Hi, we're running trials of flying small parts between the stores and the assembly lines in car plants, and we need our own aircraft for it: a small caged quadcopter that can work indoors around people and racking. Plan for 2,000 a year. It carries 30 g of parts, tied down by hand, for 12 minutes at about 60 W in the hover. The plants' charging racks take 7.4 V packs, and line staff must be able to swap a pack without tools. I'd like 350 g ready to fly, because it will hit things. Speed is capped at 2.2 m/s in the aisles and 1 m/s close to racks. After a bump into a wall or a post at either speed, the blades must not have touched anything. The pilot needs a way to stop all the rotors at once.

It parks on shelves that give it 430 mm of width, 480 mm of depth and 130 mm of height, aerials included. The halls are dry and heated. There's no satellite signal, so it finds its way with a depth camera and an on-board computer. The software team has already picked both. The computer module is 46 x 20 x 3.5 mm and uses 4 W. The camera is 101 x 9.6 x 3.8 mm, with two M2 threads 88 mm apart and a USB 3 lead, and it needs a clear view ahead. They'll keep changing this kit during the trials, so they must get at it without opening up the flight electronics.

For making it we have a toolroom, milling, turning and sheet metal, several printing processes, and an electronics assembler. We also have regular suppliers for plastics and rubber moulding, castings, extrusions, composites, springs and finishing.

The designer's answer:

**What a bump asks for**

At 350 g plus 30 g of parts the aircraft would be easy to stop. My pieces add up to more: motors 75 g, propellers 13, cages 56, shells, arms and pods 85, battery 95, flight board 14, computer and camera kit 50, screws 18. That is 406 g, or 436 g loaded, so I design for 436 g.

The energy is ½ × 0.436 × 1² = 0.22 J at 1 m/s and 1.06 J at 2.2 m/s. If a cage gives way by 15 mm like a spring, the peak force is 2E/x: 29 N at 1 m/s and 141 N at 2.2 m/s. The first figure sizes the cages and arms.

**Rotor size against the shelf**

Four rotors in a square, each in its own cage, fill the width. I take 152 mm propellers in 192 mm cages, which makes the aircraft 384 mm wide. A 178 mm propeller with the same gap to its rim needs 436 mm and doesn't fit the shelf. A 127 mm propeller fits easily, but ideal hover power rises as 152/127, or 20%.

The tips clear the rim by 18.5 mm and the spokes by about 12 mm at the closest. Neighbouring rims touch and are clipped together, so they share a blow.

The motors hang from the arms' ends, with the propellers below. Propellers above the arms would blow straight down on them, and an arm some 16 mm wide covers about 7% of the disc.

**A rim that bends and doesn't break**

Each cage is an upper cage and a lower basket, joined at eight nodes. The rim spans 75 mm between nodes. A moulded nylon rim would have a weld line in each span and about 6 GPa of stiffness. I use a seamless hoop of filament-wound glass-epoxy, 1.5 mm square, at about 40 GPa. It is parted from tube on a lathe. A straight rod sprung to this radius would carry 0.75/95.25 = 0.8% strain for good.

With the span taken as built in, 29 N gives 29 × 75/8 = 272 N mm. On a section modulus of 0.55 mm³ that is about 490 MPa, against some 800 MPa of strength. At 141 N it would be 2,400 MPa, so one cage can't take a full-speed hit.

Spokes are PA6-GF30, 2.5 mm deep, 1.5 mm wide above and 1.3 mm below. The basket is moulded round the hoop. The upper cage's feet snap into the basket's nodes: a 0.9 mm tongue about 7.5 mm long bends 0.45 mm, which strains it by about 1%. A ninth spoke ties each basket to the chassis.

**Arms and pods**

Each arm is two PA6-GF30 half shells with 0.9 mm walls, about 17.6 mm wide at the root. A sideways 29 N at the rotor acts 93 mm beyond the outer root screw: 2.7 N m, or about 14 MPa in the shell. The root screws are only 7.5 mm apart, so alone they would see 360 N each. The soft collars in the body's openings, the rim links and the baskets' ninth spokes share this load. That sharing needs a test.

The motor's screws pass through the upper cage's hub (1.2 mm) and the pod's roof (1.4 mm). Plastic under a screw creeps, so they tighten on aluminium sleeves 2.5 mm long, whose heads nip the plastic by 0.1 mm.

**Lift and power**

Loaded hover takes 1.07 N a rotor. Ideal power over a 152 mm disc is 5.3 W. At 55% efficiency that is 9.6 W at the shaft, or about 13 mN m at 7,300 rpm. The 1806 outrunner gives 20 mN m continuously and 24 at its peak. Full speed, 9,500 rpm, takes about 21 mN m, so it is for seconds only. I estimate 1.8 N a rotor there, 7.2 N in all against 4.3 N of loaded weight. Drive is direct, on two 2 x 5 mm flanged ball bearings. There are no encoders or brakes.

The two-cell pack holds 7.4 V × 1.8 Ah = 13.3 Wh. Its 2 × 3.7 = 7.4 V is the voltage that the charging racks take.

**A body built round the pack**

The pack, 70 x 31 x 20.5 mm, lies in a tray at the middle of the body with the flight board below it. It slides in from the tail, because the roof is taken. An orange hatch is pinched open by two latches, and a ribbon draws the pack off its plug.

The computer could go inside the canopy, but the body would grow by the stack's 22 mm, trap the module's 4 W, and have to be opened for every change. So two 93 x 36 mm boards stand on a bracket on the roof, with a heat sink and a 30 mm blower. A narrow third board reaches forward and keeps the compass away from the battery leads.

**Where the camera can see**

On the nose's crown the camera would look through the front cages' rods and blades from some 10 degrees below level. I put it on a bar across the two front rims. Its weight there also works against the stack, which overhangs the tail. The price is exposure: the lenses sit only 4.7 mm behind the rims' foremost points.

**How the pieces are made**

At 2,000 aircraft a year, and 8,000 of each arm and cage piece, injection moulding suits the plastics. It asks for thin even walls, mostly 0.9 to 1.4 mm, and draft. The structure is PA6-GF30. Canopy, tray and hatch are PC-ABS, and the lamp cover is PC. The camera bar is laser-sintered PA12, since its clips are undercut and it will change with the camera. Motors, propellers, battery, blower, connectors and screws are bought.

**Wires, assembly and service**

Three phase wires run inside each arm to a keyed plug on the flight board. Four leads rise through a notch in the canopy to the stack. The camera's lead runs down the right flank, under the belly and forward between the front cages.

Receiver and flight board go into the chassis first. Each motor, pod, upper cage and arm is built as a unit and screwed on from below. Tray, canopy, propellers, baskets, stack, camera and battery follow. Changing a propeller means freeing eight snaps, a screw and two rim links, plus the rim's ties and, at the front, the camera bar. That is slow, and I accept it for a closed cage.

**Check against the brief**

- Width 430 mm: met, 384 mm.
- Depth 480 mm: met, about 430 mm over the aerials.
- Height 130 mm: met, about 118 mm over the antenna lead's loop.
- Mass 350 g: missed, 406 g. The battery is the largest item, but one that saved the whole 56 g would miss the flight time. I have to ask the buyer whether the trials can live with that, and with what stronger cages and a larger pack add.
- Payload 30 g: to be tested; estimated thrust is 1.7 times the loaded weight. There is no tray, so parts are tied to the stack's bracket.
- 12 minutes at 60 W: to be tested. It uses 12 of 13.3 Wh, which leaves little reserve. Hover power rises as weight to the power of 1.5, so 30 g more in the cages would drain the pack to nothing. The pack must be sized again with the stronger cages.
- Bump at 1 m/s: missed by my own sum, and still to be tested. The 15 mm of travel that I assume leaves 3.5 mm between blades and rim, and none at the spokes, 12 mm away. Cages 208 mm across would add 8 mm of room and still fit the shelf, 416 mm wide and about 462 mm deep. They need arms 11 mm longer and new seats for the baskets under the chassis.
- Bump at 2.2 m/s: missed. Even when two cages share it, the same sum gives about 1,200 MPa in each rim. Hoops, spokes, snaps and arm roots must be worked out to take the full 141 N and still give by 15 mm, since a stiffer cage is hit harder. That costs weight and flight time.
- Camera in a bump: weak. The rims give by more than 4.7 mm, so the camera can touch the wall, and a post between the cages hits it directly. For 15 mm of travel the bar must move back by more than 10.3 mm, and a guard outside the lenses' view must keep posts off. Neither is in the model yet.
- Clear view ahead: met. Only the front cages reach past the lenses, by 4.7 mm at most, and that point is 61 mm to the side of the outer lenses.
- Pack swap without tools: to be tested. Hatch and plug need none, but the pack slides out between the rear cages' spokes with only about 0.4 mm on each side. Stronger spokes must not close that gap.
- Access to computer and camera: met; both are outside the canopy.
- Stop: to be tested as designed now, but it will be missed during a landing on a lost link. The motor controllers run only while the processor holds them on, and it lets go on the pilot's switch or a watchdog reset. A slide switch in the belly cuts all power. As designed now, it also lets go on a lost link, which would drop the aircraft on people. The firmware must be changed to hold its place by the depth camera, come down at 0.5 m/s and let go once it has landed. From 3 m that takes 6 s, in which the pilot's switch can't reach it. A stop in those seconds needs a second, separate radio link.

**Open points**

The model that follows still has the 192 mm cages, with hoops, spokes, snaps and arm roots not yet reworked for the 141 N.

- Holding up its release: cages and arm roots for both speeds, the pack's size, the camera's place and guard, and the landing on a lost link, with its test.
- Waiting for the buyer: the weight, and the seconds without a pilot's stop on a lost link.

design.py (build123d, millimetres) builds the pieces and their assembly, and ends with product, the parts list, where each made piece names the folder of its shop programs. Its other words: bodies: what moves as one, the first standing still; joins: how the copies of a body hold; joints: a tree, each at 0 in the pose drawn; holds_by: the pair that keeps a setting, or hand, or load; stops: copies that meet at the end of a range; cables: drawn only; order: each copy with the way it comes from, and how far; show: about six seconds of the product at work; in_place: wound, tied or threaded where it sits; yearly: how many are made in a year; spec: the ratings, loads, sizes and flows of such a product; drives: what moves each axis; tools: tool points with their payload; balances: it walks, flies, swims or balances; tolerances: datums, sizes and fits that matter, by piece. Part 1 of 3:

FILE: design.py
"""Caged quadcopter for indoor delivery trials: x forward, y left, z up, the cages on the floor."""

import math
from functools import cache

from build123d import *


# ---- Layout
ROTOR_XY = 96
ROTOR_REACH = ROTOR_XY * math.sqrt(2)
HEADINGS = (-45, -135, 135, 45)  # front right, rear right, rear left, front left
SPINS = (1, -1, 1, -1)  # 1 is anticlockwise from above
SIDES = (1, -1)
DRAFT = 1
PILOT_D, CLEAR_D, BOSS_D, WELL_D, POST_D = 1.6, 2.3, 4.4, 4.4, 6.6  # for 2 mm thread-forming screws
M2, M2_PITCH, M2_CLEAR = 2, 0.4, 2.2
OVERTRAVEL = 0.15  # how far a barb passes its ledge
STANDING = (Align.CENTER, Align.CENTER, Align.MIN)
HANGING = (Align.CENTER, Align.CENTER, Align.MAX)

# ---- Cages: radius and height about the rotor's axis, the body toward -x. All four are whole and alike.
# Spokes and rings are glass-filled nylon, conditioned after moulding. The rim is a seamless glass-epoxy hoop, which spreads a blow over the spokes;
# the basket's nodes and pad are moulded round it.
SPOKES, FIRST_SPOKE = 8, 22.5
CAGE_SPOKE_W, BASKET_SPOKE_W, SPOKE_H, SPOKE_BEND = 1.5, 1.3, 2.5, 4
RING_D = 1.2
RIM_T, RIM_EDGE = 1.5, 0.2  # the hoop is as high as the wall of its tube is thick
RIM_R, RIM_Z = ROTOR_XY - RIM_T / 2, 33  # neighbouring rims bear on each other
FLOOR_RING_R, FLOOR_RING_Z = 50, SPOKE_H / 2 + 0.1
CROWN_RING_R, SHOULDER_RING_R, CAGE_TOP_Z = 26, 70, 69  # the shoulder ring is open over the arm
BASKET_HUB_D, BASKET_HUB_H = 9, 2.7
NODE_IN, NODE_OUT, NODE_W, NODE_H = 92.1, 98.5, 5, 5.6
NODE_TOP, NODE_BOTTOM = RIM_Z + NODE_H / 2, RIM_Z - NODE_H / 2
SLOT_IN, SLOT_OUT, SLOT_W, SLOT_LEAD_IN = 93.1, 97.5, 2.8, 0.4  # the snap inside each node, which the hoop crosses
TONGUE_T, TONGUE_W, TONGUE_ROOT, BARB, BARB_L = 0.9, 2.6, 37.6, 0.45, 1.8  # the barb strains its tongue by 1 %
FOOT_W, FOOT_IN, FOOT_TOP, FOOT_LEDGE = 4.6, 93, 41.6, (94.5, 39.4)  # each foot is pinched into its node by the ledge
HEEL_L, HEEL_PLAY, HEEL_LEAD_IN = 5.2, 0.05, 0.3  # heel and tongue straddle the hoop; the heel fills the slot behind it and keeps the foot from tipping
BASKET_SPOKE = [(3, FLOOR_RING_Z), (53, FLOOR_RING_Z), (91.1, 27), (92.3, RIM_Z)]
BASKET_STAY = [(3, FLOOR_RING_Z), (53, FLOOR_RING_Z), (84, 21), (90.6, RIM_Z + 0.5)]
PAD_R, PAD_Y, PAD_W, PAD_T, PEG_D, PEG_H = 97.8, 6.5, 5.6, 3.6, 2.2, 2.5  # the basket's seat under the chassis, its screw outside the hoop
PAD_NOSE_R, PAD_NOSE_W = 89.2, 3  # where the stay ends
POD_TOP, CAGE_HUB_D, CAGE_HUB_T = 57, 26, 1.2
CAGE_SPOKE = [(11.5, POD_TOP + 1.1), (22, CAGE_TOP_Z), (73.5, CAGE_TOP_Z), (94.9, 38.5)]
GUSSET = [(58.1, 7.5, 1.7), (59.5, 9.4, 1.6), (66.5, 19, 1.1)]  # each spoke deepens toward the hub: height, inner radius, width
LINK_L, LINK_WALL, LINK_LOOP, LINK_LEDGE, LINK_RIB = 5, 0.7, 2.2, 0.6, 0.9

# ---- Canopy and chassis: each facet is a point on the right side, a heading and a lean
BELLY_Z, SEAM_Z, DECK_Z, CROWN_Z = 35, 45, 84, 92
WALL, FLOOR_T, CANOPY_R, CHASSIS_R, CREASE_R = 1.1, 1, 6, 5, 1.5
BEAM, CORNER, NOSE_X, TAIL_X, TAIL_LEAN = 47, 36, 51.5, -48, 13
TAIL = ((TAIL_X, 0, SEAM_Z), 180, TAIL_LEAN)
FLANKS = [((0, -BEAM, SEAM_Z), -96, 22), ((0, -BEAM, SEAM_Z), -83, 22), ((CORNER, -CORNER, SEAM_Z), -45, 8),
          ((-CORNER, -CORNER, SEAM_Z), -135, 8), ((NOSE_X, 0, SEAM_Z), 0, 12), TAIL]
BELLY_LEANS = (-42, -42, -12, -12, -25, -25)
ROOF = [((0, -40, 63), -96, 42), ((0, -40, 63), -83, 42), ((35, -26, 70), -38, 24), ((31, -22, 78), -58, 45),
        ((24, 0, CROWN_Z), 0, 66), ((0, 0, CROWN_Z), 0, 90), ((-39, 0, 80), 180, 48)]
SCOOP_FLOOR = ((0, -27.5, 62), 90, -15)
SCOOP = [SCOOP_FLOOR, ((8, -26.5, 64), 74, -12), ((26, -31, 66), 15, -8), ((-34, 0, 66), 180, -10),
         ((-2, -41, 59), 35, -76), ((-2, -41, 59), 145, -77)]
DECK = [((0, 0, DECK_Z), 0, -90), ((7.8, 0, DECK_Z), 0, -20)]
SCOOP_R, DECK_R, DECK_WALL = 3, 1.5, 1.4
CASE_SCREWS = [(x * 11, y * 35) for x in SIDES for y in SIDES]
CASE_BOSS_D, EAR_HOLE_D, EAR_PLAY = 5, 3.7, 0.25  # the canopy's bosses clamp the tray's ears on the chassis's posts
DECK_SCREWS, DECK_BOSS_H = [(-28, 0), (-4, 0)], 5
LEAD_SLOT_AT, LEAD_SLOT, LEAD_SILL = (-26, -23), (8.4, 7), 76.5
PIPE_AT, PIPE_D, PIPE_TOP, PIPE_BOSS_Z = (32.5, -5), 3, 86.8, 81.5
LAMP_FROM, LAMP_TO, LAMP_HALF, LAMP_RADII, LAMP_T, LAMP_RECESS, LAMP_PLAY = 24.5, 38, 17, (4, 9), 1, 0.1, 0.2
LAMP_SCREWS = [((LAMP_FROM + LAMP_TO) / 2, s * 11) for s in SIDES]
LAMP_SEAT_Z, LAMP_WELL_D, LAMP_BOSS_Z = 85.2, 6.2, 80
VENT_X, VENT_Y, VENT = (5, 9.5, 14), 11, (2.2, 14)  # air comes in through the belly
DECK_VENT_X, DECK_VENT = (-22, -18, -14, -10), (2.2, 14)  # and leaves through the deck, under the board stack
FLANK_LUG, FLANK_LUG_AT = (3.5, 1.2), (-1.5, 43)
WHIP_Y, WHIP_NOTCH = 1.6, (6, 2.2)

# ---- Arms: along the diagonal, half width, height above and depth below the seam
ARM_Z, ARM_WALL = 51, 0.9
ARM_ROWS = [(32, 8.8, 9, 7.8), (62, 8.7, 8.8, 7.7), (92, 8.3, 7.6, 7.3), (122, 7.2, 4.8, 6.4)]
ARM_TIP, OVAL_WEIGHT = ARM_ROWS[-1][0], 0.9
ROOT_CLEAR, ROOT_SCREWS, TIP_SCREW = 20, (35.5, 43), 106
ARM_SEAT_Z, ARM_BOSS_Z, ARM_PILOT_Z, POST_FLOOR = 41.8, 47, 56, 1.2
ARM_RIBS, ARM_RIB_T, ARM_RIB_H = (60, 76, 92), 0.9, 3
ARM_SLIT_AT, ARM_SLIT = 89.5, (11, 1.6)  # in each side, under the seam
COLLAR_FROM, COLLAR_TO, COLLAR_T, COLLAR_SQUEEZE = 45.5, 55, 1, 0.1

# ---- Motor pod
POD_BOTTOM, POD_ROOF, POD_IN_R, POD_R, POD_RIB_R, POD_RIB_W, POD_BAND = 43, 1.4, 12.1, 13.4, 14.2, 3, 2
SOCKET_L, SOCKET_WALL, SOCKET_PLAY, TONGUE_L, POD_SEAT_Z = 8, 1.1, 0.12, 32, 42.6
SOCKET_LIFT = 0.1  # the play lies at the top and the sides: the screw draws the tongue flat on the arm
WIRE_WINDOW, WIRE_Z = (10.4, 3.4), 53.4  # the motor's plug passes it
MOTOR_HOLES = [(r * math.cos(math.radians(a)), r * math.sin(math.radians(a))) for r, a in ((8, 45), (6, 135), (8, 225), (6, 315))]  # 16 x 12 motor pattern
CLIP_HOLE_D, POD_VENT_D, POD_VENT_R = 6.4, 3.4, 8.8
LIMITER_D, LIMITER_HEAD = 3, (4.2, 0.3)  # the motor screws tighten on metal sleeves, whose heads hold cage and pod
LIMITER_L, LIMITER_PLAY, NIP_TOLERANCE = 2.5, 0.1, 0.04  # shorter than the cage's hub and the pod's roof together, even at their thinnest, so that it nips them
LIMITER_Z = POD_TOP + CAGE_HUB_T - 0.05  # the head, bedded in the hub; the last of the screw's turn draws the motor's base up to the limiter's foot

# ---- Motor, a bought outrunner of size 1806 with 12 teeth and 14 magnets
BASE_TOP = POD_TOP - POD_ROOF
BASE_D, BASE_T, SCALLOP_R, SCALLOP_AT = 19.8, 2.5, 4, 9.6
NECK_D, NECK_L, TUBE_D, TUBE_END = 8.6, 2.5, 6.96, 44
STATOR_TOP = BASE_TOP - BASE_T - NECK_L
STATOR_D, STATOR_H, STATOR_BORE, YOKE_D, TEETH, TOOTH_W, SHOE_T, SLOT_GAP, COIL_HEAD = 18, 6, 7, 9.6, 12, 1.3, 0.6, 1, 1.6
BEARING_D, BEARING_W, FLANGE_D, FLANGE_T, INNER_RING_D = 5, 2.5, 6.2, 0.6, 3  # MF52ZZ
SHAFT_D, SHAFT_PILOT_D, SHAFT_FROM, SHAFT_TO, SHAFT_CHAMFER = 2, 1.98, 34, 58, 0.2
SHIM_T, CLIP_T, GROOVE_D, GROOVE_W = 0.2, 0.4, 1.5, 0.5  # DIN 6799 1.5
CLIP_Z = BASE_TOP + FLANGE_T + SHIM_T
ROTOR_D, ROTOR_BORE, ROTOR_FROM, ROTOR_H = 23, 21.2, 41.4, 10
MAGNETS, MAGNET_W, MAGNET_H, AIR_GAP = 14, 3.6, 7, 0.3
BELL_T, SPIGOT_H, SPIGOT_D, BELL_HUB_D = 0.9, 0.8, 21.16, 4
BELL_HUB_TOP = TUBE_END - FLANGE_T - SHIM_T
BELL_WINDOWS, WINDOW_R, WINDOW_W, WINDOW_ARC = 6, 8.1, 3.2, 22

# ---- Propellers, bought balanced like the motors: radius, chord, angle and thickness of each section
PROP_SEAT_Z, PROP_HUB_D, PROP_HUB_H, PROP_SCREW_R = 37, 12, 5.5, 2.5  # T-mount: the 2 mm shaft as pilot, and two M2 at 5 mm
BLADE_Z, BLADE_CAMBER, TRAILING_EDGE = 34.3, 0.04, 0.3
BLADE = [(5, 5, 16, 2.4), (14, 11.5, 27, 1.8), (26, 17, 26, 1.5), (40, 17.5, 20, 1.3), (54, 15, 16, 1.1), (67, 11, 13, 1), (76, 5, 11.5, 0.9)]  # 6 x 3.8 inch
AEROFOIL = [(-1, 0), (-0.5, 0.53), (0, 0.88), (0.4, 1), (0.75, 0.84), (0.93, 0.51), (1, 0)]  # NACA four-digit thickness, from the trailing edge to the round nose
PROP_ANGLES = (30, 75, 60, 100)

# ---- Battery, tray and hatch
PACK, PACK_FROM, PACK_R = (70, 31, 20.5), -40.7, 3.5
RIBBON_W, RIBBON_T, RIBBON_FOLD, RIBBON_TURNS = 10, 0.3, 0.8, (64, 52, 62, 52, 59)  # 45 mm of ribbon, by which the pack is drawn off its plug
TRAY_Z, TRAY_T, TRAY_HALF, TRAY_H, TRAY_WALL, TRAY_WALL_FROM = 49, 1, 19.3, 7, 1.1, -30.4
PACK_Z, PACK_TO = TRAY_Z + TRAY_T, PACK_FROM + PACK[0]
TRAY_WINDOWS, TRAY_WINDOW, GUIDES, PACK_PLAY, STOP_T, CRADLE_PLAY = (-26, 0, 20.5), (14, 26), (-22, 0, 22), 0.25, 1.3, 0.1
XT30, XT30_Y, XT30_Z, XT30_IN, XT30_PITCH, XT30_PIN = (13.7, 10.2, 5.2), 6.5, 53.8, 5, 5, 2  # AMASS XT30
XT30_X, XT30_TOP = PACK_TO - XT30_IN, XT30_Z + XT30[2] / 2
WAIST_X, WAIST, WAIST_RIB = 35.5, (1.6, 0.5), (1.4, 0.4)  # ribs of tray and clamp lie in the plug's finger groove, and take the pack's push and pull
CLAMP_SCREWS, CLAMP_W, CLAMP_T = [(WAIST_X, XT30_Y + s * 8) for s in SIDES], 5, 1.4
HATCH, HATCH_FROM, HATCH_Z, HATCH_R, HATCH_PROUD, HATCH_PLAY, HATCH_WALL = (38.5, 21.5), -41, 60.5, 3, 0.8, 0.15, 1.1
# At each side of the hatch a prong reaches in, and from its end a latch runs back out, with a barb behind the canopy's wall. Finger and thumb pinch the two
# latches in by 1.5 mm, with 4 N each and 1 % strain, and draw the hatch out by them.
PRONG_Y, LATCH_T, LATCH_H, LATCH_SLIT, LATCH_ROOT, LATCH_TIP = PACK[1] / 2 + PACK_PLAY, 1, 13, 1.45, -32, -48.5
LATCH_BARB, LATCH_BARB_L, LATCH_BARB_H, LATCH_PLAY = 0.9, 2.4, 5, 0.05
PACK_PAD, PACK_PAD_R, PACK_PAD_X, PACK_PAD_Y = (12, 6, 3), 1.5, -42.7, 11
ROOF_RIB_Y, ROOF_RIB, ROOF_RIB_T = 9, (-27, 3), 1.3

# ---- Flight board, turned so that a socket faces each arm
FLIGHT_Z, BOARD_T, FLIGHT_W, FLIGHT_CORNER, FLIGHT_NOSE, FLIGHT_TURN = 41.2, 0.8, 59, 14, 10, 45
FLIGHT_HOLES, GROMMET_HOLE, GROMMET_D, GROMMET_T = 30.5, 3.2, 5, 1.2
SLEEVE_D, SLEEVE_BORE, SLEEVE_PROUD = 2.5, 2.1, 1  # the screw clamps the sleeve, and so squeezes each flange by a sixth
FLIGHT_TOP = FLIGHT_Z + BOARD_T
MOTOR_SOCKET, MOTOR_MOUTH, PHASE_PITCH = (6.5, 10, 2), 25, 2  # Pico-Lock 2.0, 3-way
LEAD_SOCKET, LEAD_MOUTH, LEAD_PITCH = (6.1, 9.75, 2), 31, 1.5  # Pico-Lock 1.5, 4-way
PLUG_IN, PLUG_OUT, PLUG_GRIP, SOCKET_SHELL = 3.5, 1.5, 0.04, 0.3
SUPPLY_PADS = [(28, 0), (28, 5)]
POST_NOTCH_R = 5  # the board sways 1.5 mm on its grommets before it meets a post
SWITCH, SWITCH_Y, SLIDER, SWITCH_TRAVEL, SWITCH_SLOT = (9, 3.6, 3.5), 28.5, (1.5, 4), 2, (6.5, 4.5)  # hangs under the board, its slider through the belly
RECEIVER, RECEIVER_X, TAPE_T = (10, 18, 2.8), -34, 1

# ---- Board stack
STACK_FROM, STACK_TO, STACK_W, STACK_R, STACK_HOLE_IN = -86, 7, 36, 2, 3.5
STACK_HOLES = [(x, y * (STACK_W / 2 - STACK_HOLE_IN)) for x in (STACK_FROM + STACK_HOLE_IN, STACK_TO - STACK_HOLE_IN) for y in SIDES]
BRACKET_T, BRACKET_RAIL, BRACKET_PAD_D, BRACKET_PAD_H = 1.4, 5, 6.2, 4.5
INSERT_D, INSERT_L = 3, 4  # brass inserts for the standoffs
STANDOFF_H, STANDOFF_AF, STANDOFF_STUD, STANDOFF_TAPPED = 8, 3.5, 4, 5
INTERFACE_Z = DECK_Z + BRACKET_PAD_H
COMPUTER_Z, COMPUTER_T = INTERFACE_Z + BOARD_T + STANDOFF_H, 1
COMPUTER_TOP = COMPUTER_Z + COMPUTER_T
BOOM_FROM, BOOM_TO, BOOM_W, BOOM_T = 0, 62, 11, 0.8
MODULE, MODULE_X, MODULE_ROWS, MODULE_PLUG = (46, 20, 3.5), -24, 14, (22, 3, 1.2)
BOOM_LANDS = [(3.5, y) for y in (-7.5, -4.5, -1.5, 1.5, 4.5, 7.5)]
SINK, SINK_X, SINK_BASE, FIN_T, FIN_PITCH, FINS = (14, 15, 7), -9, 1.5, 0.3, 1.2, 13
SINK_TAIL = 14  # the base runs on under the blower
BLOWER, BLOWER_X, BLOWER_HOLE, BLOWER_INLET, BLOWER_BLADES = (30, 30, 7), -31.5, 12.5, 22, 17
BLOWER_SCREWS = [(BLOWER_X + s * BLOWER_HOLE, s * BLOWER_HOLE) for s in SIDES]
SPACER_D, SPACER_H = 4, 5
BLOWER_Z = COMPUTER_TOP + SPACER_H  # the blower lies on the heat sink's tail and so holds the module down
FEED_X, FAN_X = -17, -36  # sockets on the interface board's right edge
FAN_SOCKET, FAN_PITCH, FAN_TABS = (4.2, 4.25, 3.4), 1.25, 1.7  # PicoBlade, 2-way; its solder tabs stand out at each side
POWER_SOCKET, POWER_MOUTH, POWER_BOOT, POWER_PITCH = (7.6, 11.9, 5.5), -88, 12, 2  # JST PH, 4-way
POWER_PADS = [(-81, y) for y in (-7, -4.5, -2, 0.5)]
USB_SOCKET, USB_X, USB_BOOT, USB_PITCH, USB_GROUP = (5.2, 12.5, 2.5), -64, (9, 14, 5), 0.65, 3.35  # USB 3 micro-B: two groups of five contacts
PATCH, PATCH_AT, PATCH_TURN, PATCH_TAPE = (21, 18, 0.4), (-11, 14.5), 12, (17, 11, 2)

# ---- Depth camera, whips and ties
CAMERA, CAMERA_Z, CAMERA_SCREW_Y, CAMERA_LENSES = (3.8, 101, 9.6), 41.5, 44, (-35, -12, 22, 35)
BAR_X, BAR_T, BAR_L, BAR_DEPTH, BAR_CLIP_Y, BAR_CLIP_L, BAR_CLIP_WALL, BAR_CLIP_MOUTH, BAR_CLIP_PLAY = 182.5, 1.2, 112, 6.5, 50, 5, 1, 0.8, 0.15
BAR_LIP, BAR_TIE_Y, CAMERA_TIE_Y = 3, 54.3, (-29, 17)
BAR_WINDOW = (17, 6.4)  # the plug of the camera's lead passes it
WHIP_D, WHIP_TIP_D, WHIP_TIP_L = 1.13, 1.6, 36
WHIP_TIPS = [((-202, 8, 52), (-1, 0.1, 0.06)), ((-201, -93, 34), (-0.5, -1, -0.25))]
USB_D, TIE_W, TIE_T, TIE_HEAD = 2.6, 2, 0.6, (2.8, 2.4)
USB_CROSSING = (15, -8.5)  # the strap holds the camera's lead to the belly here, clear of the board screws' points
STRAP_D, STRAP_HEAD, STRAP_HEAD_AT, STRAP_HEAD_WAY = 2, (4.4, 3.8, 4), (26.5, -46.4, 45), (0, 0.3, -1)


# ---- Shapes that several pieces share

def facet_plane(point, heading, lean, side=1, inset=0):
    """The plane of a facet, its normal outward; side -1 gives the mirrored one."""
    h, v = math.radians(heading * side), math.radians(lean)
    normal = Vector(math.cos(h) * math.cos(v), math.sin(h) * math.cos(v), math.sin(v))
    return Plane(Vector(point[0], point[1] * side, point[2]) - normal * inset, z_dir=normal)


def faceted(facets, radius, inset=0, sides=SIDES):
    """What lies behind all the facets, less inset, with its edges rounded."""
    with BuildPart() as block:
        with Locations((0, 0, 60)):
            Box(160, 160, 120)
        for point, heading, lean in facets:
            for side in sides if heading % 180 else sides[:1]:
                split(bisect_by=facet_plane(point, heading, lean, side, radius), keep=Keep.BOTTOM)
        offset(amount=radius - inset, kind=Kind.ARC)
    return block.part


def half_oval(x, half, high, z):
    """A full half oval across x, standing on height z; it hangs from there if high is negative."""
    lean = abs(high) * math.tan(math.radians(1.5 * DRAFT))
    quarters = [Edge.make_bezier((x, s * half, z), (x, s * (half - lean), z + high), (x, 0, z + high), weights=[1, OVAL_WEIGHT, 1]) for s in SIDES]
    return Face(Wire([*quarters, Edge.make_line((x, -half, z), (x, half, z))]))


def slab(x0, x1):
    return Solid.make_box(x1 - x0, 200, 200, Plane((x0, -100, -50)))


def post(d, z0, z1, draft=DRAFT):
    """A round boss or core pin that is d across at its free end z1 and widens toward its root z0."""
    root = d / 2 + abs(z1 - z0) * math.tan(math.radians(draft))
    return Solid.make_cone(root, d / 2, abs(z1 - z0), Plane((0, 0, z0), z_dir=(0, 0, z1 - z0)))


def pin(d, z0, z1):
    """A straight core pin for a screw's hole."""
    return Solid.make_cylinder(d / 2, z1 - z0, Plane.XY.offset(z0))


def pilot(mouth, end):
    """A drafted core pin for a deep pilot hole."""
    return post(PILOT_D - 0.08, mouth, end, DRAFT * 0.6)


@cache
def arm_half(side, grow=0):
    """The solid upper (1) or lower (-1) half of an arm, grown all round."""
    with BuildPart() as half:
        loft([half_oval(x, w + grow, side * ((up if side > 0 else down) + grow), ARM_Z) for x, w, up, down in ARM_ROWS])
    return half.part


@cache
def arm_body(grow):
    with BuildPart() as body:
        add([arm_half(1, grow), arm_half(-1, grow)])
    return body.part


def creases(solid):
    """The edges at which two faces meet at an angle."""
    def sharp(edge):
        normals = [face.normal_at(edge @ 0.5) for face in solid.faces() if edge in face.edges()]
        return len(normals) == 2 and normals[0].get_angle(normals[1]) > 2
    return [edge for edge in solid.edges() if (edge @ 0.5).Z > SEAM_Z and sharp(edge)]


@cache
def canopy_body(inset):
    """The canopy as a solid: facets, a scoop in each flank, and the deck under the board stack."""
    with BuildPart() as body:
        add(faceted(FLANKS + ROOF, CANOPY_R, inset))
        scoops = [faceted(SCOOP, SCOOP_R, -inset, (side,)) for side in SIDES]
        deck = faceted(DECK, DECK_R, -inset * DECK_WALL / WALL)
        add([*scoops, deck], mode=Mode.SUBTRACT)
        if inset:
            split(bisect_by=Plane.XY.offset(CROWN_Z - inset * DECK_WALL / WALL), keep=Keep.BOTTOM)
        else:
            fillet(creases(body.part), CREASE_R)
        split(bisect_by=Plane.XY.offset(SEAM_Z - inset))
    return body.part


@cache
def chassis_body(inset):
    with BuildPart() as body:
        add(faceted([(p, h, lean) for (p, h, _), lean in zip(FLANKS, BELLY_LEANS)] + [((0, 0, BELLY_Z), 0, -90)], CHASSIS_R, inset))
        split(bisect_by=Plane.XY.offset(SEAM_Z + inset), keep=Keep.BOTTOM)
    return body.part


def spoke(points, width):
    """An oval rod along a bent line in the xz plane."""
    with BuildPart() as rod:
        with BuildLine(Plane.XZ) as path:
            FilletPolyline(*points, radius=SPOKE_BEND)
        start, ahead = (Vector(r, 0, z) for r, z in points[:2])
        with BuildSketch(Plane(start, x_dir=(0, 1, 0), z_dir=ahead - start)):
            Ellipse(width / 2, SPOKE_H / 2)
        sweep(path=path.line)
    return rod.part


def motor_face():
    """The holes that pod and upper cage have over the motor: screws, shaft clip and vents."""
    with BuildSketch() as holes:
        Circle(CLIP_HOLE_D / 2)
        with Locations(*MOTOR_HOLES):
            Circle((LIMITER_D + LIMITER_PLAY) / 2)
        with PolarLocations(POD_VENT_R, 4):
            Circle(POD_VENT_D / 2)
    return holes.sketch


# ---- Cages

@cache
def make_rim_hoop():
    """At its height in the basket."""
    with BuildPart() as hoop:
        with BuildSketch(Plane.XZ):
            with Locations((RIM_R, RIM_Z)):
                RectangleRounded(RIM_T, RIM_T, RIM_EDGE)
        revolve(axis=Axis.Z)
    return hoop.part


def make_basket():
    with BuildPart() as node:
        for z, shrink in ((NODE_BOTTOM, 0.15), (RIM_Z, 0), (NODE_TOP, 0.15)):
            with BuildSketch(Plane.XY.offset(z)):
                with Locations(((NODE_IN + NODE_OUT) / 2, 0)):
                    RectangleRounded(NODE_OUT - NODE_IN - shrink, NODE_W - shrink, 0.8)
        loft(ruled=True)
    with BuildPart() as pad:
        for z, shrink in ((BELLY_Z - PAD_T, 0.1), (RIM_Z, 0), (BELLY_Z, 0.1)):
            with BuildSketch(Plane.XY.offset(z)):
                with Locations((-PAD_R + 1, 0)):
                    RectangleRounded(PAD_W + 2 - shrink, 2 * PAD_Y + PAD_W - shrink, 2.4)
                with Locations((-(PAD_R + PAD_NOSE_R) / 2, 0)):
                    Rectangle(PAD_R - PAD_NOSE_R - shrink, PAD_NOSE_W - shrink)
        loft(ruled=True)
    with BuildPart() as basket:
        with Locations((0, 0, FLOOR_RING_Z)):
            Torus(FLOOR_RING_R, RING_D / 2)
        with PolarLocations(0, SPOKES, FIRST_SPOKE):
            add([spoke(BASKET_SPOKE, BASKET_SPOKE_W), node.part])
        add(spoke(BASKET_STAY, BASKET_SPOKE_W), rotation=(0, 0, 180))
        with BuildSketch(Plane.XZ):
            hub = BASKET_HUB_D / 2
            Polygon((0, 0), (hub - 0.2, 0), (hub, FLOOR_RING_Z), (hub - 0.3, BASKET_HUB_H), (hub / 2, BASKET_HUB_H + 0.5), (0, BASKET_HUB_H + 0.5), align=None)
        revolve(axis=Axis.Z)
        add(pad.part)
        with Locations((-PAD_R, -PAD_Y)):
            add(post(PEG_D - 0.1, BELLY_Z, BELLY_Z + PEG_H))
        with Locations((-PAD_R, PAD_Y, BELLY_Z)):
            Hole(CLEAR_D / 2, PAD_T + 0.1)
        with BuildSketch(Plane.XY.offset(RIM_Z)):
            with PolarLocations((SLOT_IN + SLOT_OUT) / 2, SPOKES, FIRST_SPOKE):
                Rectangle(SLOT_OUT - SLOT_IN, SLOT_W)
        extrude(amount=NODE_H / 2, both=True, mode=Mode.SUBTRACT)
        mouths = [wire for face in basket.faces().filter_by(Plane.XY) if abs(face.center().Z - NODE_TOP) < 0.01 for wire in face.inner_wires()]
        chamfer([edge for wire in mouths for edge in wire.edges()], SLOT_LEAD_IN)
        add(make_rim_hoop(), mode=Mode.SUBTRACT)
    return basket.part


def make_upper_cage():
    face, catch = SLOT_OUT - 0.05, NODE_BOTTOM - OVERTRAVEL
    tip, heel, instep, sole = catch - BARB_L, SLOT_IN + HEEL_PLAY, RIM_R - RIM_T / 2 - HEEL_PLAY, NODE_TOP - HEEL_L
    (r0, z0), (r1, z1) = CAGE_SPOKE[:2]
    with BuildPart() as gusset:
        for z, inner, width in GUSSET:
            outer = max(CAGE_HUB_D / 2 - 0.05, r0 + (z - z0) * (r1 - r0) / (z1 - z0))
            with BuildSketch(Plane.XY.offset(z)):
                with Locations(((inner + outer) / 2, 0)):
                    Rectangle(outer - inner, width)
        loft(ruled=True)
    with BuildPart() as foot:
        with BuildSketch(Plane.XZ):
            Polygon((FOOT_IN - 0.1, FOOT_TOP), (FOOT_IN, NODE_TOP), (heel, NODE_TOP), (heel + 0.05, sole + 0.5), (heel + HEEL_LEAD_IN, sole),
                    (instep - HEEL_LEAD_IN, sole), (instep - 0.03, sole + 0.5), (instep + 0.04, TONGUE_ROOT),
                    (face - TONGUE_T - 0.1, TONGUE_ROOT), (face - TONGUE_T + 0.03, catch - 0.4), (face - 0.7, tip), (face - 0.2, tip),
                    (SLOT_OUT + BARB, catch - 0.4), (SLOT_OUT + BARB - 0.01, catch), (face, catch), (face - 0.1, FOOT_LEDGE[1]), FOOT_LEDGE, align=None)
        extrude(amount=FOOT_W, both=True)
        with BuildSketch(Plane.YZ):
            right = [(FOOT_W / 2 + 0.15, FOOT_TOP + 1), (FOOT_W / 2, NODE_TOP), (TONGUE_W / 2, NODE_TOP), (TONGUE_W / 2 - 0.15, tip)]
            Polygon(*[(-y, z) for y, z in right], *right[::-1], align=None)
        extrude(amount=2 * RIM_R, mode=Mode.INTERSECT)
    with BuildPart() as shoulder:
        with BuildSketch(Plane.XZ):
            with Locations((SHOULDER_RING_R, 0)):
                Circle(RING_D / 2)
        revolve(axis=Axis.Z, revolution_arc=360 - 2 * FIRST_SPOKE)
    with BuildPart() as cage:
        with BuildSketch(Plane.XY.offset(POD_TOP)):
            Circle(CAGE_HUB_D / 2)
        extrude(amount=CAGE_HUB_T, taper=3 * DRAFT)
        with PolarLocations(0, SPOKES, FIRST_SPOKE):
            add([spoke(CAGE_SPOKE, CAGE_SPOKE_W), gusset.part, foot.part])
        with Locations((0, 0, CAGE_TOP_Z)):
            Torus(CROWN_RING_R, RING_D / 2)
            add(shoulder.part, rotation=(0, 0, FIRST_SPOKE - 180))
        extrude(Pos(0, 0, POD_TOP) * motor_face(), amount=CAGE_HUB_T, mode=Mode.SUBTRACT)
    return cage.part


def make_rim_link():
    """A clip over two rims, which run along z. They lie between its middle rib and its two ledges, and the rims' curves stop it lengthwise."""
    inner, seat, top = RIM_T + 0.03, (RIM_T + OVERTRAVEL) / 2, RIM_T / 2 + LINK_LOOP
    with BuildPart() as link:
        with BuildSketch() as outline:
            Polygon((0, seat), (LINK_RIB / 2, seat), (LINK_RIB / 2, top), (inner, top), (inner, -seat), (inner - LINK_LEDGE, -seat), (inner - LINK_LEDGE, -seat - 0.4),
                    (inner + 0.1, -seat - 1.4), (inner + LINK_WALL, -seat - 1.4), (inner + LINK_WALL, top + LINK_WALL), (0, top + LINK_WALL), align=None)
            mirror(about=Plane.YZ)
            fillet(outline.vertices().group_by(Axis.Y)[-1].filter_by(lambda v: abs(v.X) > inner), LINK_WALL)
        extrude(amount=LINK_L / 2, both=True, taper=DRAFT / 2)
    return link.part


# ---- Body

def hatch_window():
    with BuildPart() as window:
        with BuildSketch(Plane.YZ.offset(HATCH_FROM + 2)):
            with Locations((0, HATCH_Z)):
                RectangleRounded(HATCH[0] + 2 * HATCH_PLAY, HATCH[1] + 2 * HATCH_PLAY, HATCH_R + HATCH_PLAY)
        extrude(amount=-30, taper=-DRAFT)
    return window.part


def lead_slot():
    """The notch through which the stack's leads leave the canopy."""
    with BuildPart() as slot:
        with BuildSketch(Plane.XY.offset(LEAD_SILL)):
            with Locations(LEAD_SLOT_AT):
                RectangleRounded(*LEAD_SLOT, 1)
        extrude(amount=CROWN_Z - LEAD_SILL, taper=-DRAFT)
    return slot.part


def arch():
    """The opening for an arm's collar in the canopy, along x."""
    _, half, up, _ = ARM_ROWS[0]
    half, up = half + COLLAR_T - 2 * COLLAR_SQUEEZE, up + COLLAR_T - 2 * COLLAR_SQUEEZE
    with BuildPart() as way:
        extrude(half_oval(COLLAR_FROM - 4, half, up, ARM_Z), amount=20, dir=(1, 0, 0))
        with BuildSketch(Plane.YZ.offset(COLLAR_FROM - 4)):
            Polygon((-half, ARM_Z), (-half - 0.25, SEAM_Z - 1), (half + 0.25, SEAM_Z - 1), (half, ARM_Z), align=None)
        extrude(amount=20)
    return way.part


def lamp_skin(inset, grow=0):
    """What lies within the lamp cover's outline and above a surface that is inset from the roof."""
    with BuildPart() as skin:
        with BuildSketch(Plane.XY.offset(LAMP_BOSS_Z)) as outline:
            with Locations(((LAMP_FROM + LAMP_TO) / 2, 0)):
                Rectangle(LAMP_TO - LAMP_FROM + 2 * grow, 2 * (LAMP_HALF + grow))
            for end, radius in zip((0, -1), LAMP_RADII):
                fillet(outline.vertices().group_by(Axis.X)[end], radius + grow)
        extrude(amount=CROWN_Z + 2 - LAMP_BOSS_Z)
        add(faceted(FLANKS + ROOF, CANOPY_R, inset), mode=Mode.SUBTRACT)
    return skin.part


def lamp_wells():
    """The two wells in the canopy that locate the lamp cover."""
    return [Pos(x, y) * post(LAMP_WELL_D, CROWN_Z, LAMP_SEAT_Z) for x, y in LAMP_SCREWS]


def make_lamp_cover():
    """The opal plate across the nose, lit from below by the light pipe."""
    with BuildPart() as cover:
        add(lamp_skin(LAMP_RECESS))
        with Locations(*LAMP_SCREWS):
            add(post(LAMP_WELL_D - LAMP_PLAY, CROWN_Z, LAMP_SEAT_Z))
        add(faceted(FLANKS + ROOF, CANOPY_R, LAMP_RECESS - LAMP_T), mode=Mode.INTERSECT)
        with Locations(*LAMP_SCREWS):
            add(post(WELL_D - 0.3, CROWN_Z + 1, LAMP_SEAT_Z + LAMP_T), mode=Mode.SUBTRACT)
            add(pin(CLEAR_D, LAMP_SEAT_Z, CROWN_Z), mode=Mode.SUBTRACT)
    return cover.part


def make_canopy():
    with BuildPart() as inside:
        with Locations(*LAMP_SCREWS):
            add([post(LAMP_WELL_D + 1.8, CROWN_Z, LAMP_SEAT_Z - 1), post(BOSS_D - 0.4, LAMP_SEAT_Z, LAMP_BOSS_Z)])
        with Locations(*CASE_SCREWS):
            add(post(CASE_BOSS_D, 66, PACK_Z))
            add(pilot(PACK_Z, PACK_Z + 8), mode=Mode.SUBTRACT)
        with Locations(*DECK_SCREWS):
            add(post(BOSS_D, DECK_Z, DECK_Z - DECK_BOSS_H))
        with Locations(PIPE_AT):
            add(post(PIPE_D + 2 * WALL, CROWN_Z, PIPE_BOSS_Z))
        with BuildSketch(Plane.XY.offset(PACK_Z + PACK[2] + 0.3)):
            with Locations(*[(sum(ROOF_RIB) / 2, s * ROOF_RIB_Y) for s in SIDES]):
                Rectangle(ROOF_RIB[1] - ROOF_RIB[0], ROOF_RIB_T)
        extrude(amount=24, taper=-DRAFT / 2)
        add(canopy_body(WALL / 2), mode=Mode.INTERSECT)
    with BuildPart() as canopy:
        add(canopy_body(0))
        add(canopy_body(WALL), mode=Mode.SUBTRACT)
        add(inside.part)
        with PolarLocations(0, 4, 45):
            add(arch(), mode=Mode.SUBTRACT)
        add(hatch_window(), mode=Mode.SUBTRACT)
        with Locations(*[(x, y, DECK_Z) for x, y in DECK_SCREWS]):
            Hole(PILOT_D / 2, DECK_BOSS_H + 1)
        with BuildSketch(Plane.XY.offset(DECK_Z)):
            with Locations(*[(x, 0) for x in DECK_VENT_X]):
                SlotOverall(DECK_VENT[1], DECK_VENT[0], rotation=90)
        extrude(amount=-2 * DECK_WALL, mode=Mode.SUBTRACT)
        with Locations((*PIPE_AT, CROWN_Z)):
            Hole(PIPE_D / 2 + 0.1, CROWN_Z - PIPE_BOSS_Z)
        add([lead_slot(), lamp_skin(LAMP_RECESS, LAMP_PLAY), *lamp_wells()], mode=Mode.SUBTRACT)
        with Locations(*LAMP_SCREWS):
            add(pin(PILOT_D, LAMP_BOSS_Z, LAMP_SEAT_Z), mode=Mode.SUBTRACT)
    return canopy.part


def make_chassis():
    pad_r, floor = ROTOR_REACH - PAD_R, BELLY_Z + FLOOR_T / 2
    with BuildPart() as root:  # the pedestal under an arm, with the bosses for the basket's screw and peg
        with BuildSketch(Plane.XY.offset(ARM_SEAT_Z)):
            SlotCenterPoint((sum(ROOT_SCREWS) / 2, 0), (ROOT_SCREWS[1], 0), POST_D)
        extrude(amount=floor - ARM_SEAT_Z, taper=-DRAFT)
        with Locations((pad_r, PAD_Y), (pad_r, -PAD_Y)):
            add(post(BOSS_D - 0.4, BELLY_Z, ARM_SEAT_Z - 1))
    with BuildPart() as webs:  # from each pedestal to the wall
        with BuildSketch(Plane.XY.offset(ARM_SEAT_Z - 0.4)):
            with PolarLocations(ROOT_SCREWS[1] + POST_D, 4, 45):
                Rectangle(POST_D + 1, ARM_RIB_T)
        extrude(amount=BELLY_Z - ARM_SEAT_Z, taper=-DRAFT / 2)
        add(chassis_body(0.7 * FLOOR_T), mode=Mode.INTERSECT)
    with BuildPart() as posts:
        with Locations(*CASE_SCREWS):
            add(post(POST_D, floor, TRAY_Z))
            add(post(EAR_HOLE_D - EAR_PLAY, TRAY_Z, PACK_Z - 0.2))
        add(faceted([(p, h, lean) for (p, h, _), lean in zip(FLANKS, BELLY_LEANS)][:2] + [((0, 0, BELLY_Z), 0, -90)], CHASSIS_R, FLOOR_T / 2), mode=Mode.INTERSECT)
    with BuildPart() as chassis:
        add(chassis_body(0))
        with BuildSketch(Plane.XY.offset(BELLY_Z)):
            with Locations(*[(FLANK_LUG_AT[0], s * FLANK_LUG_AT[1]) for s in SIDES]):
                Rectangle(*FLANK_LUG)
        extrude(amount=SEAM_Z - BELLY_Z - 1, taper=-DRAFT / 2)
        add(chassis_body(FLOOR_T), mode=Mode.SUBTRACT)
        with PolarLocations(0, 4, 45):
            add(arm_half(-1, COLLAR_T - COLLAR_SQUEEZE) & slab(COLLAR_FROM - 1, COLLAR_TO + 5), mode=Mode.SUBTRACT)
            add(root.part)
        bosses = [(limb * Pos(pad_r, s * PAD_Y, BELLY_Z + FLOOR_T)).position for limb in LIMBS for s in SIDES]
        fillet([edge for edge in chassis.edges() for at in bosses if all((edge @ t - at).length < BOSS_D / 2 for t in (0, 0.5, 1))], FLOOR_T / 2)
        add([posts.part, webs.part])
        with PolarLocations(FLIGHT_HOLES / math.sqrt(2), 4):
            add(post(BOSS_D, floor, FLIGHT_Z - SLEEVE_PROUD))
            add(pin(PILOT_D, BELLY_Z, FLIGHT_Z), mode=Mode.SUBTRACT)
        with Locations(*CASE_SCREWS):
            add(post(WELL_D, BELLY_Z - 1, TRAY_Z - POST_FLOOR), mode=Mode.SUBTRACT)
            add(pin(CLEAR_D, BELLY_Z, PACK_Z), mode=Mode.SUBTRACT)
        with PolarLocations(0, 4, 45):
            with Locations(*[(r, 0) for r in ROOT_SCREWS]):
                add(post(WELL_D, BELLY_Z - 1, ARM_SEAT_Z - POST_FLOOR), mode=Mode.SUBTRACT)
                add(pin(CLEAR_D, BELLY_Z, ARM_SEAT_Z), mode=Mode.SUBTRACT)
            with Locations((pad_r, PAD_Y)):
                add(pin(PILOT_D, BELLY_Z, ARM_SEAT_Z - 1), mode=Mode.SUBTRACT)
            with Locations((pad_r, -PAD_Y)):
                add(post(PEG_D + 0.1, BELLY_Z, ARM_SEAT_Z - 2, DRAFT / 2), mode=Mode.SUBTRACT)
        with BuildSketch(Plane.XY.offset(BELLY_Z)):
            with Locations(*[(sx * x, sy * VENT_Y) for x in VENT_X for sx in SIDES for sy in SIDES]):
                SlotOverall(VENT[1], VENT[0], rotation=90)
            with Locations((0, SWITCH_Y)):
                RectangleRounded(*SWITCH_SLOT, 1)
        extrude(amount=FLOOR_T, mode=Mode.SUBTRACT)
        with Locations((TAIL_X, 0, SEAM_Z)):
            Box(8, WHIP_NOTCH[0], 2 * WHIP_NOTCH[1], mode=Mode.SUBTRACT)
    return chassis.part


def make_battery_tray():
    stop, plug_end, plug_side, plug_bottom = PACK_TO + STOP_T, XT30_X + XT30[0], XT30[1] / 2 + CRADLE_PLAY, XT30_TOP - XT30[2]
    front, wall_y = plug_end + CRADLE_PLAY + TRAY_WALL, TRAY_HALF - TRAY_WALL

    def span(x0, x1, y0, y1):
        with Locations(((x0 + x1) / 2, (y0 + y1) / 2)):
            Rectangle(x1 - x0, abs(y1 - y0))

    with BuildPart() as tray:
        with BuildSketch(Plane.XY.offset(TRAY_Z)):
            span(PACK_FROM, stop, -TRAY_HALF, TRAY_HALF)
            span(PACK_TO, front, CLAMP_SCREWS[1][1], TRAY_HALF)
            with Locations(*[(x, 0) for x, y in CASE_SCREWS if y > 0]):
                SlotCenterToCenter(2 * CASE_SCREWS[0][1], POST_D + 1, rotation=90)
            with Locations(CLAMP_SCREWS[1]):
                Circle(BOSS_D / 2 + 0.3)
            with Locations(*[(x, 0) for x in TRAY_WINDOWS]):
                RectangleRounded(*TRAY_WINDOW, 3, mode=Mode.SUBTRACT)
            with Locations(*CASE_SCREWS):
                Circle(EAR_HOLE_D / 2, mode=Mode.SUBTRACT)
        extrude(amount=TRAY_T)
        with BuildSketch(Plane.XY.offset(PACK_Z)):  # side walls, with guides for the pack
            for s, end in zip(SIDES, (front, stop)):
                span(TRAY_WALL_FROM, end, s * wall_y, s * TRAY_HALF)
                for x in GUIDES:
                    span(x - TRAY_WALL / 2, x + TRAY_WALL / 2, s * PRONG_Y, s * TRAY_HALF)
        extrude(amount=TRAY_H, taper=DRAFT / 2)
        with BuildSketch(Plane.XY.offset(PACK_Z)):  # the pack's stop, and the plug's cradle with its ribs and bosses
            for s in SIDES:
                span(PACK_TO, stop, XT30_Y + s * plug_side, s * TRAY_HALF)
                span(PACK_TO, front, XT30_Y + s * plug_side, XT30_Y + s * (plug_side + TRAY_WALL))
                span(WAIST_X - WAIST_RIB[0] / 2, WAIST_X + WAIST_RIB[0] / 2, XT30_Y + s * (XT30[1] / 2 - WAIST_RIB[1]), CLAMP_SCREWS[s < 0][1])
                span(WAIST_X - BOSS_D / 2 + 0.1, WAIST_X + BOSS_D / 2 - 0.1, XT30_Y + s * plug_side, CLAMP_SCREWS[s < 0][1])
            span(WAIST_X - TRAY_WALL / 2, WAIST_X + TRAY_WALL / 2, CLAMP_SCREWS[0][1], TRAY_HALF)
            with Locations(*CLAMP_SCREWS):
                Circle(BOSS_D / 2)
        extrude(amount=XT30_TOP - PACK_Z, taper=DRAFT / 2)
        for x0, x1, top in ((PACK_TO, stop, plug_bottom), (WAIST_X - WAIST_RIB[0] / 2, WAIST_X + WAIST_RIB[0] / 2, plug_bottom + WAIST_RIB[1]), (front - TRAY_WALL, front, XT30_Z - XT30_PIN)):
            with BuildSketch(Plane.XY.offset(PACK_Z)):  # sills under the plug, in its groove and behind it
                span(x0, x1, XT30_Y - plug_side - TRAY_WALL / 2, XT30_Y + plug_side + TRAY_WALL / 2)
            extrude(amount=top - PACK_Z)
        with Locations(*CLAMP_SCREWS):
            add(pilot(XT30_TOP, TRAY_Z), mode=Mode.SUBTRACT)
        with BuildSketch(Plane.XY.offset(PACK_Z)):  # sockets for the canopy's bosses, tied to the walls
            with Locations(*CASE_SCREWS):
                Circle((POST_D + 0.7) / 2)
            with Locations(*[(x, math.copysign((abs(y) + TRAY_HALF) / 2 - 0.5, y)) for x, y in CASE_SCREWS]):
                Rectangle(TRAY_WALL, CASE_SCREWS[0][1] - TRAY_HALF)
            with Locations(*CASE_SCREWS):
                Circle(CASE_BOSS_D / 2 + 0.2, mode=Mode.SUBTRACT)
        extrude(amount=2.8, taper=DRAFT / 2)
    return tray.part


def make_plug_clamp():
    """Bridges the battery plug, its rib in the plug's groove."""
    with BuildPart() as clamp:
        with BuildSketch(Plane.XY.offset(XT30_TOP)):
            SlotCenterPoint((WAIST_X, XT30_Y), CLAMP_SCREWS[0], CLAMP_W)
        extrude(amount=CLAMP_T, taper=DRAFT)
        with Locations((WAIST_X, XT30_Y, XT30_TOP)):
            Box(WAIST_RIB[0], XT30[1] - 4 * WAIST[1], WAIST_RIB[1], align=HANGING)
        with Locations(*CLAMP_SCREWS):
            add(pin(CLEAR_D, XT30_TOP, XT30_TOP + CLAMP_T), mode=Mode.SUBTRACT)
    return clamp.part


def hatch_cap(inset):
    """The hatch's outside, or with inset the room in it."""
    size = (2 * PRONG_Y, HATCH[1] - 2 * inset, HATCH_R - inset) if inset else (*HATCH, HATCH_R)
    with BuildPart() as cap:
        with BuildSketch(Plane.YZ.offset(HATCH_FROM)):
            with Locations((0, HATCH_Z)):
                RectangleRounded(*size)
        extrude(amount=-10, taper=DRAFT)
        split(bisect_by=facet_plane(*TAIL, inset=inset - HATCH_PROUD), keep=Keep.BOTTOM)
        if not inset:
            fillet(cap.faces().sort_by(Axis.X)[0].edges(), HATCH_PROUD)
    return cap.part


def barb_plane():
    """The barbs' holding face, which lies behind the canopy's tail wall; its normal points outward."""
    return facet_plane(*TAIL, inset=WALL + LATCH_PLAY)

def make_battery_hatch():
    prong, outer, end = PRONG_Y + LATCH_T, HATCH[0] / 2, LATCH_ROOT + 1.2 * LATCH_T
    inner, lean = prong + LATCH_SLIT, math.tan(math.radians(DRAFT / 2))
    catch = barb_plane().intersect(Axis((0, 0, HATCH_Z), (1, 0, 0))).X
    with BuildPart() as barb:
        with BuildSketch(Plane((catch, 0, HATCH_Z), x_dir=-barb_plane().z_dir, z_dir=barb_plane().z_dir.cross(Vector(0, -1, 0)))):
            Polygon((0, outer - 0.3), (LATCH_BARB_L, outer - 0.3), (LATCH_BARB_L, outer - 0.05), (0.4, outer + LATCH_BARB), (0, outer + LATCH_BARB), align=None)
        extrude(amount=LATCH_BARB_H, both=True)
        with Locations((catch, outer, HATCH_Z)):
            Box(LATCH_H, LATCH_H, LATCH_BARB_H, mode=Mode.INTERSECT)
    with BuildPart() as latch:
        with BuildSketch(Plane.XY.offset(HATCH_Z)):
            Polygon((HATCH_FROM, PRONG_Y), (end, PRONG_Y + lean * (end - HATCH_FROM)), (end, outer - lean * (end - HATCH_FROM)), (HATCH_FROM, outer), (catch, outer),
                    (LATCH_TIP, outer - lean * (catch - LATCH_TIP)), (LATCH_TIP, inner + lean * (HATCH_FROM - LATCH_TIP)), (LATCH_ROOT, inner - lean * (LATCH_ROOT - HATCH_FROM)),
                    (LATCH_ROOT, prong + lean * (LATCH_ROOT - HATCH_FROM)), (HATCH_FROM, prong), align=None)
        extrude(amount=LATCH_H / 2, both=True)
        with BuildSketch(Plane.XZ) as side:
            stations = ((LATCH_TIP, LATCH_H / 2 - 0.3), (HATCH_FROM, LATCH_H / 2), (end, LATCH_H / 2 - 0.3))
            Polygon(*[(x, HATCH_Z - half) for x, half in stations], *[(x, HATCH_Z + half) for x, half in stations[::-1]], align=None)
            fillet(side.vertices().group_by(Axis.X)[0], HATCH_R)
        extrude(amount=-HATCH[0], mode=Mode.INTERSECT)
        add(barb.part)
    with BuildPart() as notch:  # in which the latch swings
        with BuildSketch(Plane.YZ.offset(HATCH_FROM)):
            with Locations((prong + HATCH_R, HATCH_Z)):
                Rectangle(2 * HATCH_R, LATCH_H + 2)
        extrude(amount=-10, taper=-DRAFT / 2)
    with BuildPart() as ribs:  # under the pads
        with BuildSketch(Plane.YZ.offset(PACK_PAD_X)):
            with Locations(*[(s * PACK_PAD_Y, HATCH_Z - 1) for s in SIDES]), GridLocations(PACK_PAD[1] / 2, 1, 2, 1):
                Rectangle(0.9, PACK_PAD[0] - 1)
        extrude(amount=-8, taper=-DRAFT / 2)
        add(hatch_cap(HATCH_WALL / 2), mode=Mode.INTERSECT)
    with BuildPart() as hatch:
        add(hatch_cap(0))
        add([hatch_cap(HATCH_WALL), notch.part, mirror(notch.part, Plane.XZ, mode=Mode.PRIVATE)], mode=Mode.SUBTRACT)
        add([ribs.part, latch.part, mirror(latch.part, Plane.XZ, mode=Mode.PRIVATE)])
    return hatch.part


def make_pack_pad():
    with BuildPart() as pad:
        with BuildSketch():
            RectangleRounded(*PACK_PAD[:2], PACK_PAD_R)
        extrude(amount=PACK_PAD[2])
    return pad.part


# ---- Arms and pods

def arm_shell(side):
    """One half of the hollow arm. Its root is pointed, to clear the battery tray and let the wires out."""
    with BuildPart() as shell:
        add(arm_half(side))
        add(arm_half(side, -ARM_WALL), mode=Mode.SUBTRACT)
        for hand in SIDES:
            split(bisect_by=facet_plane((0, 0, ARM_Z), 45, 0, hand, -ROOT_CLEAR))
    return shell.part


def make_arm():
    with BuildPart() as inside:
        with Locations(*[(r, 0) for r in (*ROOT_SCREWS, TIP_SCREW)]):
            add(post(BOSS_D - 0.4, ARM_Z + 10, ARM_BOSS_Z))
            add(pilot(ARM_BOSS_Z, ARM_PILOT_Z), mode=Mode.SUBTRACT)
        with BuildSketch(Plane.XY.offset(ARM_Z + ARM_RIB_H)):
            with Locations(*[(r, 0) for r in ARM_RIBS]):
                Rectangle(ARM_RIB_T, 20)
        extrude(amount=8, taper=-DRAFT / 2)
        add(arm_body(-ARM_WALL / 2), mode=Mode.INTERSECT)
    with BuildPart() as arm:
        add([arm_shell(1), inside.part])
    return arm.part


def make_arm_cover():
    screws = [(r, 0) for r in (*ROOT_SCREWS, TIP_SCREW)]
    with BuildPart() as inside:
        with Locations(*screws):
            add(post(BOSS_D, ARM_Z - 10, ARM_BOSS_Z))
        with BuildSketch(Plane.XY.offset(ARM_BOSS_Z - 1)):
            with Locations(*[(r, 0) for r in ARM_RIBS]):
                Rectangle(ARM_RIB_T, 20)
        extrude(amount=-5, taper=-DRAFT / 2)
        add(arm_half(-1, -ARM_WALL / 2), mode=Mode.INTERSECT)
    with BuildPart() as cover:
        add([arm_shell(-1), inside.part])
        with Locations(*screws[:2]):
            add(post(BOSS_D - 0.2, ARM_SEAT_Z + 2.2, ARM_SEAT_Z))
        with Locations(*screws):
            add(pin(CLEAR_D, ARM_SEAT_Z, ARM_BOSS_Z), mode=Mode.SUBTRACT)
        with Locations((ARM_SLIT_AT, 0, ARM_Z)):
            Box(ARM_SLIT[0], 20, ARM_SLIT[1], align=HANGING, mode=Mode.SUBTRACT)
    return cover.part


def make_arm_collar():
    with BuildPart() as collar:
        add(arm_body(COLLAR_T))
        add(arm_body(-COLLAR_SQUEEZE), mode=Mode.SUBTRACT)
        add(slab(COLLAR_FROM, COLLAR_TO), mode=Mode.INTERSECT)
    return collar.part


def tongue_plane():
    """The slope on which the pod's socket runs out into its tongue, its normal toward the body and up."""
    mouth = ARM_TIP - SOCKET_L - ROTOR_REACH
    return Plane((mouth, 0, ARM_Z - 1), z_dir=(-6, 0, TONGUE_L - SOCKET_L))


def make_motor_pod():
    """About the rotor's axis, the arm coming from -x."""
    floor, inward = ARM_TIP - ROTOR_REACH, Pos(-ROTOR_REACH, 0, 0)
    outer = inward * arm_body(SOCKET_WALL)
    with BuildPart() as tongue:
        add(outer & slab(floor - TONGUE_L, floor - SOCKET_L))
        split(bisect_by=tongue_plane(), keep=Keep.BOTTOM)
    with BuildPart() as rib:
        for z, shrink in ((POD_BOTTOM + 1, 1), (ARM_Z, 0), (POD_TOP - 1, 0.7)):
            with BuildSketch(Plane.XY.offset(z)):
                with Locations((POD_RIB_R - 1, 0)):
                    Rectangle(2 - shrink, POD_RIB_W - shrink)
        loft(ruled=True)
    with BuildPart() as pod:
        with BuildSketch(Plane.XZ):
            Polygon((0, POD_BOTTOM), (POD_R - 0.3, POD_BOTTOM), (POD_R, ARM_Z - POD_BAND / 2), (POD_RIB_R - 0.3, ARM_Z - POD_BAND / 2 + 0.3), (POD_RIB_R - 0.2, ARM_Z),
                    (POD_RIB_R - 0.3, ARM_Z + POD_BAND / 2 - 0.3), (POD_R, ARM_Z + POD_BAND / 2), (POD_R - 0.2, POD_TOP - 0.4), (POD_R - 0.6, POD_TOP), (0, POD_TOP), align=None)
        revolve(axis=Axis.Z)
        with PolarLocations(0, 6, FIRST_SPOKE - 135, 270):
            add(rib.part)
        add([outer & slab(floor - SOCKET_L, floor), tongue.part])
        extrude(outer.faces().sort_by(Axis.X)[-1], amount=4, dir=(1, 0, 0))
        with Locations((TIP_SCREW - ROTOR_REACH, 0)):
            add(post(BOSS_D + 0.4, POD_SEAT_Z + 2, POD_SEAT_Z))
            add(pin(CLEAR_D, POD_SEAT_Z, ARM_BOSS_Z), mode=Mode.SUBTRACT)
        add(inward * Pos(0, 0, SOCKET_LIFT) * arm_body(SOCKET_PLAY), mode=Mode.SUBTRACT)
        add(post(2 * POD_IN_R, POD_BOTTOM - 1, BASE_TOP, DRAFT * 0.6), mode=Mode.SUBTRACT)
        with BuildSketch(Plane.YZ.offset(floor - 0.5)):
            with Locations((0, WIRE_Z)):
                SlotOverall(*WIRE_WINDOW)
        extrude(amount=4, taper=DRAFT, mode=Mode.SUBTRACT)
        extrude(Pos(0, 0, BASE_TOP) * motor_face(), amount=POD_ROOF, mode=Mode.SUBTRACT)
    return pod.part


# ---- Motors and propellers

def make_motor_base():
    with BuildPart() as base:
        with BuildSketch(Plane.XZ):
            Polygon((BEARING_D / 2, TUBE_END), (TUBE_D / 2 - 0.2, TUBE_END), (TUBE_D / 2, TUBE_END + 0.2), (TUBE_D / 2, STATOR_TOP), (NECK_D / 2, STATOR_TOP),
                    (NECK_D / 2, BASE_TOP - BASE_T), (BASE_D / 2, BASE_TOP - BASE_T), (BASE_D / 2, BASE_TOP), (BEARING_D / 2, BASE_TOP), align=None)
        revolve(axis=Axis.Z)
        with Locations((0, 0, BASE_TOP)):
            with PolarLocations(SCALLOP_AT, 4):
                Hole(SCALLOP_R, BASE_T)
            with Locations(*MOTOR_HOLES):
                Hole(M2 / 2, BASE_T)
    return base.part


def make_bell():
    flange = ROTOR_FROM - BELL_T
    with BuildPart() as bell:
        with BuildSketch(Plane.XZ):
            Polygon((SHAFT_D / 2, PROP_SEAT_Z), (PROP_HUB_D / 2, PROP_SEAT_Z), (PROP_HUB_D / 2, flange), (ROTOR_D / 2, flange), (ROTOR_D / 2, ROTOR_FROM),
                    (SPIGOT_D / 2, ROTOR_FROM), (SPIGOT_D / 2, ROTOR_FROM + SPIGOT_H - 0.2), (SPIGOT_D / 2 - 0.2, ROTOR_FROM + SPIGOT_H), (BELL_HUB_D / 2, ROTOR_FROM + SPIGOT_H),
                    (BELL_HUB_D / 2, BELL_HUB_TOP), (SHAFT_D / 2, BELL_HUB_TOP), align=None)
        revolve(axis=Axis.Z)
        with BuildSketch(Plane.XY.offset(PROP_SEAT_Z)):
            with PolarLocations(0, BELL_WINDOWS):
                SlotArc(Edge.make_circle(WINDOW_R, start_angle=-WINDOW_ARC / 2, end_angle=WINDOW_ARC / 2), WINDOW_W)
            with PolarLocations(PROP_SCREW_R, 2, 90):
                Circle(M2 / 2)
        extrude(amount=ROTOR_FROM + SPIGOT_H - PROP_SEAT_Z, mode=Mode.SUBTRACT)
    return bell.part


def make_shaft():
    with BuildPart() as shaft:
        with Locations((0, 0, SHAFT_FROM)):
            Cylinder(SHAFT_PILOT_D / 2, PROP_SEAT_Z - SHAFT_FROM, align=STANDING)
        with Locations((0, 0, PROP_SEAT_Z)):
            Cylinder(SHAFT_D / 2, SHAFT_TO - PROP_SEAT_Z, align=STANDING)
        rims = shaft.edges().filter_by(GeomType.CIRCLE).sort_by(Axis.Z)
        chamfer([rims[0], rims[-1]], SHAFT_CHAMFER)
        with BuildSketch(Plane.XY.offset(CLIP_Z)):
            Circle(SHAFT_D)
            Circle(GROOVE_D / 2, mode=Mode.SUBTRACT)
        extrude(amount=GROOVE_W, mode=Mode.SUBTRACT)
    return shaft.part


@cache
def make_stator_core():
    with BuildPart() as core:
        with BuildSketch(Plane.XY.offset(STATOR_TOP)):
            Circle(STATOR_D / 2)
            Circle(STATOR_D / 2 - SHOE_T, mode=Mode.SUBTRACT)
            with PolarLocations(STATOR_D / 2, TEETH, 180 / TEETH):
                Rectangle(3, SLOT_GAP, mode=Mode.SUBTRACT)
            with PolarLocations((STATOR_D + YOKE_D) / 4 - 0.3, TEETH):
                Rectangle((STATOR_D - YOKE_D) / 2, TOOTH_W)
            Circle(YOKE_D / 2)
            Circle(STATOR_BORE / 2, mode=Mode.SUBTRACT)
        extrude(amount=-STATOR_H)
    return core.part


def make_winding():
    middle, inner, outer = STATOR_TOP - STATOR_H / 2, YOKE_D / 2 + 0.2, STATOR_D / 2 - SHOE_T - 0.3
    with BuildPart() as coil:
        for r, width in ((inner, 2.4), (outer, 3.9)):
            with BuildSketch(Plane.YZ.offset(r)):
                with Locations((0, middle)):
                    RectangleRounded(width, STATOR_H + 2 * COIL_HEAD, width * 0.45)
        loft()
        with Locations((0, 0, middle)):
            Box(STATOR_D, TOOTH_W, STATOR_H, mode=Mode.SUBTRACT)
    with BuildPart() as winding:
        with PolarLocations(0, TEETH):
            add(coil.part)
        with Locations((0, 0, STATOR_TOP + COIL_HEAD - 0.6)):  # the wires from coil to coil
            Torus(inner + 0.6, 0.35)
    return winding.part


def make_magnet_ring():
    face = STATOR_D / 2 + AIR_GAP
    with BuildPart() as ring:
        with BuildSketch(Plane.XY.offset(ROTOR_FROM)):
            Circle(ROTOR_D / 2)
            Circle(ROTOR_BORE / 2, mode=Mode.SUBTRACT)
        extrude(amount=ROTOR_H)
        with Locations((0, 0, STATOR_TOP - STATOR_H / 2)), PolarLocations((face + ROTOR_BORE / 2) / 2, MAGNETS):
            Box(ROTOR_BORE / 2 - face, MAGNET_W, MAGNET_H)
    return ring.part
